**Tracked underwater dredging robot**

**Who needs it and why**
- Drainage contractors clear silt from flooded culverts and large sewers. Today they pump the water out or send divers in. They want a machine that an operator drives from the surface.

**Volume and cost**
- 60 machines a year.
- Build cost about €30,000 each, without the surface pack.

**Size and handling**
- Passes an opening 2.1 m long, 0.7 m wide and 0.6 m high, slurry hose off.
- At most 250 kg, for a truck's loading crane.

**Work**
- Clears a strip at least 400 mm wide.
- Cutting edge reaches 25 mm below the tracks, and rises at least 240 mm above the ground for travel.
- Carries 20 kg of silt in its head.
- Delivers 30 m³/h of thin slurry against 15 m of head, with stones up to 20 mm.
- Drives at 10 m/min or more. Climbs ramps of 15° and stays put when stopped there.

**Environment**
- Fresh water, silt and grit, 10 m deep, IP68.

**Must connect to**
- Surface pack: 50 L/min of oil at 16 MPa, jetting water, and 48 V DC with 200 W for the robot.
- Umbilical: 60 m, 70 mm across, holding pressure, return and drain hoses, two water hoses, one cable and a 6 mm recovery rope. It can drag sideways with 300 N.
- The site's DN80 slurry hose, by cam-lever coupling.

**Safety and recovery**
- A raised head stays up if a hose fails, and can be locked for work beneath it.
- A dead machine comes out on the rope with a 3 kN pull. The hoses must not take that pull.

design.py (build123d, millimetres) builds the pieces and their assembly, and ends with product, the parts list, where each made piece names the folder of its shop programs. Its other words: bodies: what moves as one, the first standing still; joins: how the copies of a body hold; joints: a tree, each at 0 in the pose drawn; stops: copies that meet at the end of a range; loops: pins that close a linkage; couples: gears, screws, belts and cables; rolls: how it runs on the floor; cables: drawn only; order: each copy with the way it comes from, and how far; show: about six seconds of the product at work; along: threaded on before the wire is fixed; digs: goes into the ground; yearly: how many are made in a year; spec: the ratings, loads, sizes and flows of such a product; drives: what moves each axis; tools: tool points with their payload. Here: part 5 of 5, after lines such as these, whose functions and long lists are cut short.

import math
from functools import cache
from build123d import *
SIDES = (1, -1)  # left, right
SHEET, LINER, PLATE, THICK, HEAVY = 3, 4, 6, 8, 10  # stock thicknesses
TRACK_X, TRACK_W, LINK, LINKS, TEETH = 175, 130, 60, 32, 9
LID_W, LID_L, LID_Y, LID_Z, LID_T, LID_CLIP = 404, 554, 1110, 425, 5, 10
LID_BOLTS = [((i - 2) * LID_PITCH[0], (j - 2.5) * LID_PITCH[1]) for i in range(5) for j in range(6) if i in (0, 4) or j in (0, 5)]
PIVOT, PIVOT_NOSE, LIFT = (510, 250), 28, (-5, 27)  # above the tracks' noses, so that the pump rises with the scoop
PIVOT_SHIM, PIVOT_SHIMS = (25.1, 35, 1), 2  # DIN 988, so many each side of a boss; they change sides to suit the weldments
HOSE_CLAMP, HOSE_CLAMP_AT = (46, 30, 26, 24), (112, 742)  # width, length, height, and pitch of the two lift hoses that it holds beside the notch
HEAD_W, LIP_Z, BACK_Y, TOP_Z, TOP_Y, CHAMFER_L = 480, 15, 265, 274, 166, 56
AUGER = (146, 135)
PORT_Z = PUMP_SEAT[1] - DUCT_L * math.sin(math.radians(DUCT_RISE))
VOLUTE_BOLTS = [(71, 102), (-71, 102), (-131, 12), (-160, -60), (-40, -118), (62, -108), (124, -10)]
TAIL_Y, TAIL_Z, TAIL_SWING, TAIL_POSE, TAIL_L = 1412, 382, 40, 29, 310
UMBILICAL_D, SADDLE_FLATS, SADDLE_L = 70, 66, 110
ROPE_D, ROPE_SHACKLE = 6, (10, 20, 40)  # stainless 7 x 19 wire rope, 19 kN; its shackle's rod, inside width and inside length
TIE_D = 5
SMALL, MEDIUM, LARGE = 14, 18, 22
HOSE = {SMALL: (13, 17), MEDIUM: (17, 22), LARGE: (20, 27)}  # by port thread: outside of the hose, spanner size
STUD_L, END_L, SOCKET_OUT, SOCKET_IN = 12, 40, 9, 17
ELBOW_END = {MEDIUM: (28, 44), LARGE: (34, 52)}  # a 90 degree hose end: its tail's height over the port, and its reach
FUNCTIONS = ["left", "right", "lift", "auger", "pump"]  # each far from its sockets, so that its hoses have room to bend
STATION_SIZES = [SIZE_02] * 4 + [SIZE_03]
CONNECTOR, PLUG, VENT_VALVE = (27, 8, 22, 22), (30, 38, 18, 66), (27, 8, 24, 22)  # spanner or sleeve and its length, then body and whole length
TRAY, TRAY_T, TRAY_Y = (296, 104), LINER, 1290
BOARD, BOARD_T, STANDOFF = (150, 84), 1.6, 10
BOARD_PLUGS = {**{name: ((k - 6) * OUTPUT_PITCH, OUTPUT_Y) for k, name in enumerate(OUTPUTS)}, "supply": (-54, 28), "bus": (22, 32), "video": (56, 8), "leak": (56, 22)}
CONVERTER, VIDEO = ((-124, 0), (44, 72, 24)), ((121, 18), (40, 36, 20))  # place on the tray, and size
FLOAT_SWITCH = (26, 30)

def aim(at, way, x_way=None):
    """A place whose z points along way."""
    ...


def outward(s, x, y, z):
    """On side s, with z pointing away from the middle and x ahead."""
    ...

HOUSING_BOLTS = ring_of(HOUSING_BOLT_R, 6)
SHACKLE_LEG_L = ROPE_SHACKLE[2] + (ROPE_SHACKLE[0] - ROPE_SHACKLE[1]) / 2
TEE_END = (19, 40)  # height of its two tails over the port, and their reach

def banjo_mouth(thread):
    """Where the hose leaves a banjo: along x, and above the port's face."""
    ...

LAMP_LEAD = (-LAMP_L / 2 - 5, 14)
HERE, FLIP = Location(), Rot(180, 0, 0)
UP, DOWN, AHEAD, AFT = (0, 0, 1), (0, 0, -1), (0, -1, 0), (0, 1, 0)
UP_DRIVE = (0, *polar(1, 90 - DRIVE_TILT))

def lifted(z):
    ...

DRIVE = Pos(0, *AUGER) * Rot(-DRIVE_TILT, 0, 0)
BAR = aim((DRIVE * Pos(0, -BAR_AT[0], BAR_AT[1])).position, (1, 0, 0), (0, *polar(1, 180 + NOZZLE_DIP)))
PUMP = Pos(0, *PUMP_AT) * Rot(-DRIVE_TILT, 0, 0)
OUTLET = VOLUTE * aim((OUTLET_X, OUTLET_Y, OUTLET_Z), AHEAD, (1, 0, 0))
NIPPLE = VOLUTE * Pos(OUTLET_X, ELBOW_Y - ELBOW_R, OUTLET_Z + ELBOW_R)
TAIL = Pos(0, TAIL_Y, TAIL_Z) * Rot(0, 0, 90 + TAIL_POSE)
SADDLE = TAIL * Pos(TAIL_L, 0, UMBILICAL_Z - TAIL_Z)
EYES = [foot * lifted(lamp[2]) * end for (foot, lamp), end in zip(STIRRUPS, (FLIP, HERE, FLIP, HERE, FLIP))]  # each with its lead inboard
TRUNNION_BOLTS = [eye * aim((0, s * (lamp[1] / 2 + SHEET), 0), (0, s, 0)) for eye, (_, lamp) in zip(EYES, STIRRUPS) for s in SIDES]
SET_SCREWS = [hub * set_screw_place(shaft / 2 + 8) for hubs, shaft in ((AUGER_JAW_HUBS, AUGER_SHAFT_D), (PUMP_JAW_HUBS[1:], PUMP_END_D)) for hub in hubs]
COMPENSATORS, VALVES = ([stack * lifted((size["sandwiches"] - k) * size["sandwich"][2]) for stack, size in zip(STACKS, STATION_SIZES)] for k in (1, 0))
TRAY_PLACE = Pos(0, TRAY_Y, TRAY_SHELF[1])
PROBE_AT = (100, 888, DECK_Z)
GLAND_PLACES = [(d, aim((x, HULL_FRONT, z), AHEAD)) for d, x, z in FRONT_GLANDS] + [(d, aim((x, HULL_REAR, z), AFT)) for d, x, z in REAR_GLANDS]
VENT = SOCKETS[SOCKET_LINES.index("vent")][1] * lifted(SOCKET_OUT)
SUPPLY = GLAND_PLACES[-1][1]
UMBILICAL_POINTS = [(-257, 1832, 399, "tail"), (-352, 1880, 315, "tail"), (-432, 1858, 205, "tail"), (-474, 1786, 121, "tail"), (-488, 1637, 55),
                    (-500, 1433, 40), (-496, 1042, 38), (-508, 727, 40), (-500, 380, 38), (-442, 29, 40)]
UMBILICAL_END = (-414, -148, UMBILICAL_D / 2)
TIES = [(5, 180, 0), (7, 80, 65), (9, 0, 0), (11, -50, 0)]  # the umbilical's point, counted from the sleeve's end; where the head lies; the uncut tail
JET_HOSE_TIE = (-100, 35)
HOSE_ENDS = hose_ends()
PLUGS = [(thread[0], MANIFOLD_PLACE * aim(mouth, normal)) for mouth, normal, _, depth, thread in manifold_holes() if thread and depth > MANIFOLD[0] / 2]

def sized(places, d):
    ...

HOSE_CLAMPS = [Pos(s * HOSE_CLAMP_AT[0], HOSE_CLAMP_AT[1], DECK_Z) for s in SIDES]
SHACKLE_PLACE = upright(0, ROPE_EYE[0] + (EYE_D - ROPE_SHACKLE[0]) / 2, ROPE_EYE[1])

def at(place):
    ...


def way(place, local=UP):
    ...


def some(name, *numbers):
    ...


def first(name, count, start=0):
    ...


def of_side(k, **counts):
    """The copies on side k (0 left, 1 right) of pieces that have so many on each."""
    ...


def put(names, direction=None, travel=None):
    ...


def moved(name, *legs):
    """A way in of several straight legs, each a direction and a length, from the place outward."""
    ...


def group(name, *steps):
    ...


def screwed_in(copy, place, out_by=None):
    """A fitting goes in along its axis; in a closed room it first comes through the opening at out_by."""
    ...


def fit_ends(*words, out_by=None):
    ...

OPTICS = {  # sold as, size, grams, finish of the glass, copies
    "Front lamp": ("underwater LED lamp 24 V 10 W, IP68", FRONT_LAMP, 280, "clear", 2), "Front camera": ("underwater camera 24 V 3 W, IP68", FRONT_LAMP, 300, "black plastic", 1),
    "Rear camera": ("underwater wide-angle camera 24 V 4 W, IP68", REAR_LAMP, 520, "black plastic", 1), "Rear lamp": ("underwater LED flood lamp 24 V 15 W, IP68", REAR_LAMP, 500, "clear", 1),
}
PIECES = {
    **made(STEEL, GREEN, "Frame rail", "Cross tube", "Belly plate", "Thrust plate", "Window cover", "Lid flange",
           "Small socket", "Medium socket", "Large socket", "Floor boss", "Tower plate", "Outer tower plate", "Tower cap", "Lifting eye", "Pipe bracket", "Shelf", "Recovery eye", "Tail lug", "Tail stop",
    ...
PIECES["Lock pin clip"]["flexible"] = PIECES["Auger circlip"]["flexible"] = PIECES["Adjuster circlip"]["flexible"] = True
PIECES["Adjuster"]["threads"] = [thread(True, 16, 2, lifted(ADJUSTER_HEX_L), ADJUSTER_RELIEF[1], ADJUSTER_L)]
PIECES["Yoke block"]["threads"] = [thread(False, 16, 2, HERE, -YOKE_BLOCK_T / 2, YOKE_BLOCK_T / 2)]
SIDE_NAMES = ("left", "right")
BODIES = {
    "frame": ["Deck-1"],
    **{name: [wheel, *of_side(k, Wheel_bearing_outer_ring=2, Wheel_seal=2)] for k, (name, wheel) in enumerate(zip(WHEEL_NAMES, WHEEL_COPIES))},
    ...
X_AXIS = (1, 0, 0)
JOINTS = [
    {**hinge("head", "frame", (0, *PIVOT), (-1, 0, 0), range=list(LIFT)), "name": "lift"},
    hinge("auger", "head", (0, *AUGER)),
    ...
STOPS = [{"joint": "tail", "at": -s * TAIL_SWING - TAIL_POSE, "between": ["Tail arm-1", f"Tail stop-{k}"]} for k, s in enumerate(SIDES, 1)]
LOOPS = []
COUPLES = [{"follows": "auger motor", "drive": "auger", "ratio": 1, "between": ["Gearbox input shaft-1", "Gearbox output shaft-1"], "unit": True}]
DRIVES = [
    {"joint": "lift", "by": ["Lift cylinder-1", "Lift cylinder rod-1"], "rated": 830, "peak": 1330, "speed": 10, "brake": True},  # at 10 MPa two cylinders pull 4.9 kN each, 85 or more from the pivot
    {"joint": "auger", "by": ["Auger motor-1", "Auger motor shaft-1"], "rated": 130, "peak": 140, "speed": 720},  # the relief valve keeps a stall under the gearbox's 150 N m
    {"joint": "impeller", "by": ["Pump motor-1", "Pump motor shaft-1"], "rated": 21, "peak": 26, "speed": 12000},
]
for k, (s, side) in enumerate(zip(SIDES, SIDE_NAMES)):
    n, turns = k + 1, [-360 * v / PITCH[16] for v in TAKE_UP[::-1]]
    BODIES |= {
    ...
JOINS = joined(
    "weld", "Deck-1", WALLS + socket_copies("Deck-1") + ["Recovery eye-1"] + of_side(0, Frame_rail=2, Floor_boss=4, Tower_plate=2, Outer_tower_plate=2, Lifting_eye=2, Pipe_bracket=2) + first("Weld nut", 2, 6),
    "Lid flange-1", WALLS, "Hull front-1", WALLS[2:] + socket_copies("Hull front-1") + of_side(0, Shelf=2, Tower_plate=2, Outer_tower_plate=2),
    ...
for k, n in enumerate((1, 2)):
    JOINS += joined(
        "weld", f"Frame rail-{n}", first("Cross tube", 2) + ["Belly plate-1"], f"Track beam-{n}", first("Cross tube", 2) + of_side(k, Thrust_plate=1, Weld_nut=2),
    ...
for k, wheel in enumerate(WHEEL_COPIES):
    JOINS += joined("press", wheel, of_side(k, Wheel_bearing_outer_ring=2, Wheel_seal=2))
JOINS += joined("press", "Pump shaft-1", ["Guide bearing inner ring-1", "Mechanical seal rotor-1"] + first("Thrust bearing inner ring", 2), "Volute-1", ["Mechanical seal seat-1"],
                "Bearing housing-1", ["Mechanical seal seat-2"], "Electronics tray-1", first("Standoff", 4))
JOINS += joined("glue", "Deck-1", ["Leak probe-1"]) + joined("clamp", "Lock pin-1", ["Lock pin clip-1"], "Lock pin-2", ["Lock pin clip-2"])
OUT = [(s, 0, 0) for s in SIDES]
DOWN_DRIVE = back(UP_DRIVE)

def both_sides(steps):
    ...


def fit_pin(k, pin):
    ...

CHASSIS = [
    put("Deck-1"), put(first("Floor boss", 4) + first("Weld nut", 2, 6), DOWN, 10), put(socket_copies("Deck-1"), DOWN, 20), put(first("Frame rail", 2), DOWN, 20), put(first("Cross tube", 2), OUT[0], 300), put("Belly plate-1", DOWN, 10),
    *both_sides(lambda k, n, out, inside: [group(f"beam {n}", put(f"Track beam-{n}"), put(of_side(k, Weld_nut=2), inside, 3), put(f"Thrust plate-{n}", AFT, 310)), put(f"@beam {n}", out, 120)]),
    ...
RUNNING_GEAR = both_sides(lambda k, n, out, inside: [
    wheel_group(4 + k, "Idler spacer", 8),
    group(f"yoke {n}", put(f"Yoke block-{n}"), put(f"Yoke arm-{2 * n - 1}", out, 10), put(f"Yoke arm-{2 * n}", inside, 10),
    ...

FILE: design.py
# Each hose goes in with its ends crimped on: first into its socket in the empty hull, then into the block before the valves stand on it. The steps name the ends alone
INSIDE = [
    *fit_ends("inside", out_by=(LID_Y, UP)), *fit_ends("left A motor", "left B motor", "right A motor", "right B motor", out_by=(LID_Y, DOWN)), *fit_ends("outside", "pipe"), screwed_in("Vent valve-1", VENT),
    *[step for k, place in enumerate(sized(GLAND_PLACES, 12), 1) for step in (put(f"Cable gland-{k}", way(place), 10), screwed_in(f"Gland nut-{k}", place * FLIP, (LID_Y, UP)))],
    put("Supply connector-1", AFT, 10), screwed_in("Supply connector nut-1", SUPPLY * FLIP, (LID_Y, UP)), put("Supply plug-1", AFT, 15), put("Leak probe-1", UP, 20),
    group("valve block", put("Manifold-1"), put(first("Small plug", 5), OUT[0], 10), *[put(f"Gallery plug-{k + 1}", way(place), 12) for k, place in enumerate(sized(PLUGS, SMALL))]),
    put("@valve block", UP, 200), put(first("Manifold screw", 4), UP, 90), *fit_ends("valve"), put(first("Lock valve", 3) + ["Relief valve-1"], UP, 110),
    put(first("Pressure compensator", 4) + ["Pump pressure compensator-1"], UP, 110), put(first("Track solenoid valve", 2) + [f"{name} solenoid valve-1" for name in ("Lift", "Auger", "Pump")], UP, 70),
    put(first("Valve screw", 16) + first("Pump valve screw", 4), UP, 105),
    group("tray", put("Electronics tray-1"), put(first("Standoff", 4), DOWN, 12), put("Valve driver board-1", UP, 10), put(first("Board screw", 4), UP, 10),
          put(["Converter-1", "Video transmitter-1"], UP, 10), put(first("Module screw", 4), UP, 10)),
    put("@tray", UP, 60), put(first("Tray bolt", 2), UP, 50),
]
PUMP_GROUP = group(
    "pump",
    group("pump shaft", put("Pump shaft-1"), put(["Guide bearing outer ring-1", "Guide bearing inner ring-1"], DOWN_DRIVE, 140),
          *[put([f"Thrust bearing outer ring-{n}", f"Thrust bearing inner ring-{n}"], UP_DRIVE, 80) for n in (1, 2)], put("Bearing nut-1", UP_DRIVE, 50), put("Pump key-2", OUT[0], 10)),
    put("Bearing housing-1"), put("Mechanical seal seat-2", DOWN_DRIVE, 60), put("@pump shaft", UP_DRIVE, 290), put("Mechanical seal rotor-1", DOWN_DRIVE, 100),
    group("volute", put("Volute-1"), put(["Mechanical seal seat-1", "Housing O-ring-1"], UP_DRIVE, 20), put("Seat plate-1", UP_DRIVE, 12), put("Volute O-ring-1", DOWN_DRIVE, 5)),
    put("@volute", DOWN_DRIVE, 70), *[moved(screw, (UP_DRIVE, 25), (way(PUMP, (x, y, 0)), 1)) for screw, (x, y) in zip(first("Housing screw", 6), HOUSING_BOLTS)],
    put("Small plug-6", way(PUMP, AHEAD), 10), put("Impeller shim-1", DOWN_DRIVE, 40), put("Pump key-1", OUT[0], 10), put("Impeller-1", DOWN_DRIVE, 60), put("Impeller cap-1", DOWN_DRIVE, 30), put("Thread-locked impeller bolt-1", DOWN_DRIVE, 50),
    put("Adaptor O-ring-1", UP_DRIVE, 45), put("Motor adaptor-1", UP_DRIVE, 45), put(first("Adaptor screw", 4), UP_DRIVE, 105),
    *[put(name, UP_DRIVE, 90) for name in ("Pump coupling hub-1", "Shaft end washer-1", "Shaft end bolt-1", "Pump coupling spider-1", "Adaptor O-ring-2")],
    group("pump motor", put(["Pump motor-1", "Pump motor shaft-1"]), put("Pump key-3", OUT[0], 10), put("Pump coupling hub-2", DOWN_DRIVE, 35), put("Set screw-3", way(SET_SCREWS[2]), 12)),
    put("@pump motor", UP_DRIVE, 60), put(first("Pump motor screw", 2), UP_DRIVE, 115),
    group("outlet", put("Weld elbow-1"), put("Outlet flange-1", way(PUMP, AFT), 10), put("Outlet nipple-1", UP_DRIVE, 10)),
    put("Outlet gasket-1", way(OUTLET), 10), put("@outlet", way(OUTLET), 20), put(first("Outlet bolt", 4), way(OUTLET), 22))
HEAD_GROUP = group(
    "head", put("Shroud-1"), put(first("Weld nut", 2, 4), AFT, 5),
    group("bracket", put("Drive bracket-1"), put("Gearbox plate-1", UP_DRIVE, 100), put("Motor plate-1", UP_DRIVE, 10)), put("@bracket", UP_DRIVE, 140), put("Brow strip-1", AHEAD, 20),
    group("duct", put("Pump mount-1"), put("Suction duct-1", DOWN_DRIVE, 10), put(first("Pump gusset", 2), DOWN_DRIVE, 10)), put("@duct", AFT, 10),
    put(some("Head lug", 2, 4), UP, 20), put(some("Head lug", 1, 3), UP, 20),
    *both_sides(lambda k, n, out, inside: [group(f"arm {n}", put(f"Lift arm-{n}"), put(f"Pivot boss-{n}", inside, 20)), put(f"@arm {n}", AFT, 20), put(f"Cheek-{n}", out, 20)]),
    *both_sides(lambda k, n, out, inside: [put(f"Pivot bush-{n}", out, 30)]), put("Inlet strainer-1", AHEAD, 100), put(first("Strainer bolt", 2), AHEAD, 16),
    group("auger", put(["Gearbox-1", "Gearbox input shaft-1", "Gearbox output shaft-1"]), put(some("Drive key", 3, 4), AHEAD, 10), put("Drive key-5", OUT[0], 10),
          *both_sides(lambda k, n, out, inside: [group(f"auger half {n}", put(f"Auger hub-{n}"), put(f"Auger paddle-{2 * n - 1}", AHEAD, 20), put(f"Auger paddle-{2 * n}", AFT, 20)), put(f"@auger half {n}", out, 50)])),
    moved("@auger", (DOWN_DRIVE, 50), (AHEAD, 260)), put(first("Gearbox screw", 4), UP_DRIVE, 120),
    *both_sides(lambda k, n, out, inside: [
        group(f"cartridge {n}", put(f"Stub shaft-{n}"), put([f"Auger bearing outer ring-{n}", f"Auger bearing inner ring-{n}"], out, 25), put(f"Auger circlip-{n}", out, 8), put(f"Bearing cap-{n}", out, 45),
              put(f"Auger seal-{2 * n}", inside, 65), put(f"Auger seal-{2 * n - 1}", inside, 60)),
        put(f"@cartridge {n}", out, 70), put(of_side(k, Bearing_cap_screw=4), out, 16), put(f"Spring pin-{n}", UP, 55)]),
    put("Auger coupling hub-1", UP_DRIVE, 100), put("Set screw-1", way(SET_SCREWS[0]), 12), put("Auger coupling spider-1", UP_DRIVE, 65),
    PUMP_GROUP, put("Wear plate-1", UP_DRIVE, 10), moved("@pump", (UP_DRIVE, 30), (AFT, 150)), put(first("Volute bolt", len(VOLUTE_BOLTS)), UP_DRIVE, 90),
    group("auger motor", put(["Auger motor-1", "Auger motor shaft-1"]), put("Drive key-6", OUT[0], 10), put("Auger coupling hub-2", DOWN_DRIVE, 40), put("Set screw-2", way(SET_SCREWS[1]), 12)),
    put("@auger motor", UP_DRIVE, 65),
    *[moved(f"Auger motor bolt-{n}", (UP_DRIVE, 27), (way(DRIVE, AHEAD), 150)) for n in (1, 2)],
    *fit_ends("auger A motor", "auger B motor", "pump A motor", "pump B motor", "drain motor"))
LINKS_UP = [
    put("@head", AHEAD, 300),
    *both_sides(lambda k, n, out, inside: [*[put(shim, UP, 70) for shim in of_side(k, Pivot_shim=2 * PIVOT_SHIMS)], *fit_pin(k, f"Pivot pin-{n}"), put(f"Grease nipple-{n}", out, 8),
                                           put(of_side(k, Lift_cylinder=1, Lift_cylinder_rod=1), UP, 140), *fit_pin(2 + k, f"Eye pin-{n}"), *fit_pin(4 + k, f"Eye pin-{n + 2}")]),
    put(some("Pipe clamp half", 1, 3), UP_DRIVE, 10), put("Jet bar-1", UP_DRIVE, 20), put(some("Pipe clamp half", 2, 4), UP_DRIVE, 20),
    put(first("Pipe clamp screw", 4), UP_DRIVE, 50), put(first("Jet nozzle", 2), way(BAR, X_AXIS), 8), put(["Cam adaptor-1", "Cam coupler-1"], UP_DRIVE, 25),
    *fit_ends("cylinder", "jet bar"), put(some("Hose clamp half", 1, 3), UP, 10), put(some("Hose clamp half", 2, 4), UP, 10), put(first("Hose clamp bolt", 2), UP, 38), *both_sides(lambda k, n, out, inside: [put(f"Lock pin-{n}", out, 60), put(f"Lock pin clip-{n}", AFT, 24)]),
    group("tail", put("Tail arm-1"), put("Hose saddle-1", UP, 10)), put("@tail", way(TAIL, X_AXIS), 70), *fit_pin(6, "Eye pin-5"),
    put("Hose saddle-2", UP, 20), put(first("Saddle bolt", 4), UP, 22), put(first("Saddle nut", 4), DOWN, 16), put("Rope shackle-1", AFT, 40), put("Rope shackle pin-1", OUT[0], 45),
    put(first("Front stirrup", 3) + first("Rear stirrup", 2), UP, 10), put(first("Stirrup bolt", 5), UP, 14),
    *[put([f"{name}-{k + 1}", f"{name} glass-{k + 1}"], UP, 60) for name, optic in OPTICS.items() for k in range(optic[4])],
    *[put(f"Trunnion bolt-{k}", way(place), 12) for k, place in enumerate(TRUNNION_BOLTS, 1)],
    put("Lid gasket-1", UP, 20), put("Lid-1", UP, 20), put(first("Lid screw", len(LID_BOLTS)), UP, 20),
]


def cable_ports():
    """Where each hose, lead and rope starts or passes: its body, and a place whose z points along it."""
    ports = {}
    for name, (kind, d, place, body) in HOSE_ENDS.items():
        if kind == "tee":
            ports |= {f"{name} {side}": (body, place * aim((s * TEE_END[1], 0, TEE_END[0]), (s, 0, 0))) for s, side in zip(SIDES, SIDE_NAMES)}
        elif kind == "hose end":
            ports[name] = (body, place * lifted(END_L))
        else:
            reach, high = ELBOW_END[d][::-1] if kind == "elbow" else banjo_mouth(d)
            ports[name] = (body, place * aim((reach, 0, high), X_AXIS))
    fixed = {f"{name} plug": TRAY_PLACE * Pos(x, y, STANDOFF + BOARD_T) for name, (x, y) in BOARD_PLUGS.items()}
    fixed |= {f"{name} {line} coil": valve * outward(s, size["coil"][1], 0, size["body"][2] / 2) for name, valve, size in zip(FUNCTIONS, VALVES, STATION_SIZES) for s, line in zip(SIDES, "BA")}
    fixed |= {name: eye * aim((*LAMP_LEAD, 0), AFT) for name, eye in zip(OPTIC_NAMES, EYES)}
    for name, (_, place) in zip(OPTIC_NAMES, GLAND_PLACES):
        fixed |= {f"{name} gland": place * lifted(20) * FLIP, f"{name} gland nut": place * lifted(-8) * FLIP}
    for name, ((middle, size), direction, along, high) in MODULE_LEADS.items():
        face = Vector(direction[0] * size[0], direction[1] * size[1]) / 2 + Vector(UP).cross(Vector(direction)) * along
        fixed[name] = TRAY_PLACE * Pos(*middle, TRAY_T + high) * aim(face, direction)
    fixed |= {"umbilical plug": SUPPLY * lifted(PLUG[3]), "connector tails": SUPPLY * lifted(-8) * FLIP, "leak probe": Pos(PROBE_AT) * lifted(FLOAT_SWITCH[1]),
              "rope in the sleeve": aim(UMBILICAL_POINTS[4], (14, -3, 7)), "to the surface": aim(UMBILICAL_END, (-1, 6, 0))}
    for s, side, clamp in zip(SIDES, SIDE_NAMES, HOSE_CLAMPS):
        for j, line in zip(SIDES, "BA"):
            fixed |= {f"{side} {line} clamp {end}": clamp * aim((s * j * HOSE_CLAMP[3] / 2, k * HOSE_CLAMP[1] / 2, HOSE_CLAMP[2] / 2), AHEAD) for k, end in zip(SIDES, ("in", "out"))}
    ports |= {name: ("frame", place) for name, place in fixed.items()} | {"rope eye": ("shackle", ROPE_SPLICE * aim((ROPE_SPLICE_R, 0, 0), X_AXIS))}
    ports |= {f"{name} in the sleeve": ("tail", SADDLE * aim((-SADDLE_L / 2, *spot), OUT[1])) for name, spot in BUNDLE.items()}
    return ports | {"sleeve": ("tail", SADDLE * aim((-SADDLE_L / 2, 0, 0), X_AXIS)), "saddle": ("tail", SADDLE * aim((SADDLE_L / 2, 0, 0), X_AXIS))}


def cable(d, finish, *stops):
    """It runs from port to port, through ports on its way and through points, which lie on the frame unless a body is named."""
    places = [PORTS[stop][1].position if stop in PORTS else Vector(stop[:3]) for stop in stops]
    ways = [Vector(way(PORTS[stop][1])) if stop in PORTS else Vector() for stop in stops]
    ways[-1] = -ways[-1]
    for k in [k for k, stop in enumerate(stops) if stop not in PORTS] * 6:  # until it bends alike on both sides of each point
        before, after = places[k] - places[k - 1], places[k + 1] - places[k]
        ways[k] = ((before.normalized() * 3 - ways[k - 1]) / before.length + (after.normalized() * 3 - ways[k + 1]) / after.length).normalized()
    bodies = [PORTS[stop][0] if stop in PORTS else (*stop, "frame")[3] for stop in stops]
    return {"d": d, "finish": finish, "through": [[body, [round(v, 2) for v in point], [round(v, 3) for v in direction]] for body, point, direction in zip(bodies, places, ways)]}


def cable_ring(d, finish, body, place, r):
    ring = [place * Rot(0, 0, turn) * Pos(r, 0) for turn in range(0, 361, 60)]
    return {"d": d, "finish": finish, "through": [[body, at(spot), way(spot, AFT)] for spot in ring]}


def cable_tie(d, finish, round_d, stop, turn, tail):
    """A tie round a cable at one of its points: the band, its head, so far round from the top, and what is left of its tail."""
    body, point, direction = stop
    place, r = aim(point, direction, Vector(direction).cross(Vector(UP).cross(Vector(direction)))) * Rot(0, 0, turn), (round_d + d) / 2
    head, end = ([[body, at(place * Pos(x, y)), way(place, along)] for x, y in spots] for spots, along in ((((r + 1, -d), (r + 1, d)), AFT), (((r, 0), (r + tail, 0)), X_AXIS)))
    return [cable_ring(d, finish, body, place, r), {"d": 2 * d, "finish": finish, "through": head}] + [{"d": d, "finish": finish, "through": end}] * (tail > 0)


def hose_size(name):
    return HOSE[HOSE_ENDS[name][1]][0]


OPTIC_NAMES = ("left lamp", "right lamp", "front camera", "rear camera", "rear lamp")
BUNDLE = {"return": (-11, 19), "pressure": (11, 19), "left water": (-23, 0), "right water": (23, 0), "drain": (-19, -16), "supply": (19, -16)}  # across the umbilical
ROPE_SPLICE_R = 22
ROPE_SPLICE = SHACKLE_PLACE * Pos(SHACKLE_LEG_L + (ROPE_SHACKLE[1] - ROPE_D) / 2 + ROPE_SPLICE_R, 0, 0)  # the rope's eye lies in the shackle's crown
MODULE_LEADS = {"converter in": (CONVERTER, OUT[1], 20, 12), "converter out": (CONVERTER, OUT[0], 28, 22), "video supply": (VIDEO, OUT[1], 10, 16),
                "video rear": (VIDEO, AFT, 1, 16), "video front": (VIDEO, AHEAD, 12, 15), "video line": (VIDEO, OUT[0], 8, 8)}  # module, face, along it, height
PORTS = cable_ports()
HOSES = [
    ("return valve", (106, 974, 333), (146, 1024, 343), (154, 1104, 340), "return inside"),
    ("pressure valve", (-106, 974, 333), (-146, 1024, 343), (-154, 1104, 340), "pressure inside"),
    ("pump B valve", (69, 1116, 334), (91, 1060, 333), (136, 960, 311), "pump B inside"),
    ("auger B valve", (119, 1124, 296), (149, 1069, 288), (150, 959, 272), "auger B inside"),
    ("lift B valve", (123, 1071, 300), (146, 1018, 293), (122, 940, 297), (79, 900, 304), "lift B inside"),
    ("left B valve", (107, 998, 301), (136, 1028, 309), (146, 1090, 308), "left B inside"),
    ("right B valve", (107, 1047, 294), (143, 1092, 273), (150, 1174, 265), (115, 1260, 271), "right B inside"),
    ("pump A valve", (-69, 1116, 334), (-91, 1060, 333), (-136, 960, 311), "pump A inside"),
    ("auger A valve", (-119, 1124, 296), (-149, 1069, 288), (-150, 959, 272), "auger A inside"),
    ("lift A valve", (-124, 1069, 300), (-144, 1018, 292), (-121, 939, 279), (-79, 900, 272), "lift A inside"),
    ("left A valve", (-107, 998, 301), (-136, 1028, 309), (-146, 1090, 308), "left A inside"),
    ("right A valve", (-107, 1047, 294), (-143, 1092, 273), (-150, 1174, 265), (-115, 1260, 271), "right A inside"),
    ("drain front inside", (-143, 1038, 363), (-107, 1154, 354), (-62, 1213, 346), (124, 1248, 342), "drain rear inside"),
    ("left B outside", (66, 1158, 225), (68, 1127, 197), (69, 1122, 157), (69, 1144, 123), "left B motor"),
    ("right A outside", (-46, 1183, 231), (-47, 1135, 197), (-53, 1127, 159), (-63, 1145, 125), "right A motor"),
    ("right B outside", (43, 1163, 214), (15, 1121, 170), (-17, 1133, 130), "right B motor"),
    ("left A outside", (-55, 1126, 205), (-18, 1103, 159), (16, 1126, 125), "left A motor"),
    ("pump A outside", (-149, 587, 268), (-117, 465, 296, "head"), (-85, 439, 351, "head"), (-61, 482, 426, "head"), "pump A motor"),
    ("pump B outside", (144, 703, 292), (147, 568, 268), (125, 419, 309, "head"), (99, 405, 368, "head"), "pump B motor"),
    ("drain front outside", (-168, 673, 283), (-152, 577, 381, "head"), (-112, 583, 448, "head"), "drain motor"),
    ("auger B outside", (155, 710, 269), (160, 557, 278), "auger B motor"),
    ("auger A outside", (-155, 710, 270), (-160, 556, 277), "auger A motor"),
    ("lift B outside left", (119, 789, 270), "left B clamp in", "left B clamp out", (115, 627, 281), (121, 578, 338, "left barrel"), (154, 542, 376, "left barrel"), "left cylinder B"),
    ("lift A outside right", (-74, 824, 270), (-92, 803, 269), "right A clamp in", "right A clamp out", (-103, 685, 278), (-127, 643, 347, "right barrel"), (-153, 616, 382, "right barrel"), "right cylinder A"),
    ("lift B outside right", (-119, 789, 270), "right B clamp in", "right B clamp out", (-115, 627, 281), (-121, 578, 338, "right barrel"), (-154, 542, 376, "right barrel"), "right cylinder B"),
    ("lift A outside left", (74, 824, 270), (92, 803, 269), "left A clamp in", "left A clamp out", (103, 685, 278), (127, 643, 347, "left barrel"), (153, 616, 382, "left barrel"), "left cylinder A"),
    ("left pipe front", (262, 717, 343), (320, 522, 311, "head"), (320, 507, 313, "head"), "left jet bar"),
    ("right pipe front", (-254, 614, 302), "right jet bar"),
    ("return in the sleeve", (-70, 1579, 459, "tail"), (-18, 1508, 463, "tail"), (72, 1416, 400), "return outside"),
    ("drain in the sleeve", (-80, 1610, 404, "tail"), (165, 1508, 341), "drain rear outside"),
    ("left water in the sleeve", (-82, 1620, 427, "tail"), (231, 1558, 320), (245, 1532, 331), "left pipe rear"),
    ("pressure in the sleeve", (-121, 1610, 452, "tail"), (-65, 1543, 483, "tail"), (-40, 1470, 477, "tail"), (-48, 1420, 442), (-71, 1399, 398), "pressure outside"),
    ("right water in the sleeve", (-109, 1531, 383, "tail"), (-108, 1528, 277), (-159, 1550, 238), (-219, 1559, 251), (-257, 1541, 305), "right pipe rear"),
]
LEADS = [  # diameter first
    (9, "supply in the sleeve", (-124, 1565, 393, "tail"), (-164, 1571, 272), (-179, 1522, 260), "umbilical plug"),
    (4.5, "connector tails", (-158, 1315, 343), (-164, 1295, 364), (-160, 1275, 384), "converter in"),
    (4, "connector tails", (-128, 1324, 357), (-37, 1332, 345), (-13, 1344, 367), (-1, 1348, 399), (13, 1336, 404), "bus plug"),
    (4, "connector tails", (-85, 1324, 334), (-1, 1314, 329), (122, 1322, 319), (158, 1322, 334), (161, 1318, 371), "video line"),
    (5, "converter out", (-68, 1318, 403), (-58, 1318, 396), "supply plug"),
    (4, "video plug", (61, 1298, 395), (75, 1298, 400), "video supply"),
    (3, "leak probe", (101, 906, 315), (103, 951, 340), (106, 1015, 354), (102, 1212, 380), (94, 1235, 387), (65, 1295, 406), "leak plug"),
    (4, "left B coil", (123, 1025, 398), (98, 1190, 415), (64, 1240, 415), (-9, 1260, 408), "left B plug"),
    (4, "right B coil", (126, 1074, 396), (120, 1180, 409), (69, 1246, 413), (-3, 1263, 401), "right B plug"),
    (4, "lift B coil", (125, 1122, 396), (125, 1197, 404), (92, 1229, 405), (12, 1256, 403), "lift B plug"),
    (4, "auger B coil", (108, 1158, 396), (102, 1190, 399), (53, 1235, 408), (33, 1258, 402), "auger B plug"),
    (4, "pump B coil", (118, 1200, 380), (118, 1218, 382), (66, 1230, 409), "pump B plug"),
    (4, "left A coil", (-130, 1025, 398), (-135, 1189, 410), (-101, 1239, 414), (-53, 1258, 407), "left A plug"),
    (4, "right A coil", (-127, 1074, 399), (-122, 1186, 410), (-85, 1232, 414), (-23, 1255, 399), "right A plug"),
    (4, "lift A coil", (-119, 1117, 399), (-113, 1183, 411), (-73, 1229, 415), (-12, 1251, 405), "lift A plug"),
    (4, "auger A coil", (-110, 1159, 398), (-103, 1201, 405), (-56, 1231, 412), (12, 1246, 406), "auger A plug"),
    (4, "pump A coil", (-122, 1207, 383), (-110, 1233, 387), (16, 1235, 410), "pump A plug"),
    (4, "left lamp", (80, 832, 378), "left lamp gland", "left lamp gland nut", (104, 957, 379), (127, 1023, 388), (129, 1187, 410), (97, 1231, 414), (71, 1253, 406), "left lamp plug"),
    (4, "right lamp", (-81, 831, 378), "right lamp gland", "right lamp gland nut", (-108, 951, 381), (-140, 1019, 387), (-139, 1197, 408), (-100, 1248, 415), (-62, 1260, 406), "right lamp plug"),
    (4.5, "front camera", (153, 732, 423), (151, 818, 393), "front camera gland", "front camera gland nut", (146, 1013, 390), (135, 1201, 391), (134, 1230, 391), "video front"),
    (4.5, "rear camera", (120, 1394, 427), (118, 1391, 401), "rear camera gland", "rear camera gland nut", "video rear"),
    (4, "rear lamp", (-121, 1394, 428), (-119, 1389, 399), "rear lamp gland", "rear lamp gland nut", (-114, 1325, 406), (-94, 1296, 415), (-68, 1269, 406), "rear lamp plug"),
]
# The recovery rope is shackled to the chassis, and runs taut past the saddle into the sleeve. The umbilical's bight beside it is 0.4 m longer,
# so that neither the tail arm nor a hose or the lead takes the pull
ROPE = cable(ROPE_D, "stainless steel", "rope eye", (-30, 1545, 274), "rope in the sleeve")
UMBILICAL = cable(UMBILICAL_D, "black rubber", "sleeve", "saddle", *UMBILICAL_POINTS, "to the surface")
HOSE_RUNS = {stops[-1]: cable(hose_size(stops[-1]), "black rubber", *stops) for stops in HOSES}

# Oil: up to 50 L/min at a constant 16 MPa from the surface unit, by the pressure, return and drain hoses; inside the sleeve pressure and return widen to DN19, the drain to DN12.
#   Five proportional 4/3 valves meter it: pump 26 L/min, auger 13, lift 1, left and right track 4 each.
#   Under each a compensator keeps 1 MPa across the spool whatever the load, so that fully open they pass 30, 16, 1 and 4 L/min, the pump runs at 2500 rpm at most,
#   and an orbital motor's outlet, which its shaft seal feels, stays under 2 MPa. At rest the pump's spool lets it run down.
#   A burst valve in each cylinder's rod port holds the head if a lift hose fails; for work under it, both lock pins go in,
#   and a padlocked three-way valve at the surface cuts off the pressure hose and vents it to the return.
#   A leak in the hull lifts the float switch, and the vent valve keeps the hull within 0.2 bar over the water outside.
# Water: two hoses from the surface feed the side pipes and the jet bar. Slurry: the site's hose goes on the cam coupler's shank.
# 48 V 4.5 A rail: from the surface by the supply cable and its connector to the converter. The same cable holds the RS-485 pair and the video pairs.
# 24 V 8 A rail: from the converter to the valve driver board, which has a fuse, and one of 1.5 A for each valve and lamp.
#   Ten coils, 0.8 A each and five at most together: one pulsed MOSFET output and one two-core lead each. The controller regulates each valve's current
#   by a shunt and its amplifier; a coil needs 15.6 V cold and 19.9 V when 70 K warmer.
#   Two front lamps, 0.42 A each, and the rear lamp, 0.63 A: one MOSFET output and one lead each, through a gland.
#   Video transmitter, 0.4 A with both cameras: the board's video plug; it feeds each camera by its lead.
# 5 V 50 mA rail: the board's own regulator, for its controller, the five amplifiers, the RS-485 port and the leak probe's input.
# Stop: the button on the surface console drops the oil pump's contactor and the 48 V rail. The spools centre, and the counterbalance valves hold the head
#   and stop the tracks. These have no brake: on a slope their motors creep, and the rope holds the robot.
CABLES = [
    *HOSE_RUNS.values(),
    *[cable(d, "black rubber", *stops) for d, *stops in LEADS],
    UMBILICAL,
    ROPE, cable_ring(ROPE_D, "stainless steel", "shackle", ROPE_SPLICE, ROPE_SPLICE_R),
    *[part for k, turn, tail in TIES for part in cable_tie(TIE_D, "white plastic", UMBILICAL_D, UMBILICAL["through"][k], turn, tail)],
    *cable_tie(TIE_D, "black plastic", hose_size("left jet bar"), HOSE_RUNS["left jet bar"]["through"][3], *JET_HOSE_TIE),
]

product = {
    "name": "Tracked underwater dredging robot",
    "yearly": 60,
    "pieces": PIECES, "bodies": BODIES, "joins": JOINS, "joints": JOINTS, "stops": STOPS, "loops": LOOPS, "couples": COUPLES, "drives": DRIVES, "cables": CABLES,
    "order": [*CHASSIS, *RUNNING_GEAR, *INSIDE, HEAD_GROUP, *LINKS_UP],
    "rolls": {"along": list(AHEAD), "wheels": []},
    "tools": [{"on": "Shroud-1", "at": [0, AUGER[0], LIP_Z + LINER], "payload_kg": 20}],  # a scoop full of silt
    "digs": ["Shroud-1", "Cheek-1", "Cheek-2"],
    "show": [
        {"move": {"lift": LIFT[1], "tail": -TAIL_POSE}, "seconds": 1.5},
        {"move": {"lift": 0, "auger": 360, "impeller": 1080}, "seconds": 1.5},
        {"move": {"roll": TEETH * LINK / 2, "left sprocket": 180, "right sprocket": 180, "auger": 1440, "impeller": 4320}, "seconds": 3, "steady": True},
        {"move": {"lift": 15, "roll": 0, "left sprocket": 0, "right sprocket": 0}, "seconds": 2},
    ],
    "spec": {"grams": 207000, "volts": 48, "watts": 200, "ip": 68, "depth_m": 10, "use": "outdoor, wet",
             "flows": [{"of": "water", "bar": 1.5, "in": [0, BACK_Y + 10, PORT_Z], "out": at(NIPPLE * lifted(200)), "bore": 20}]},
}
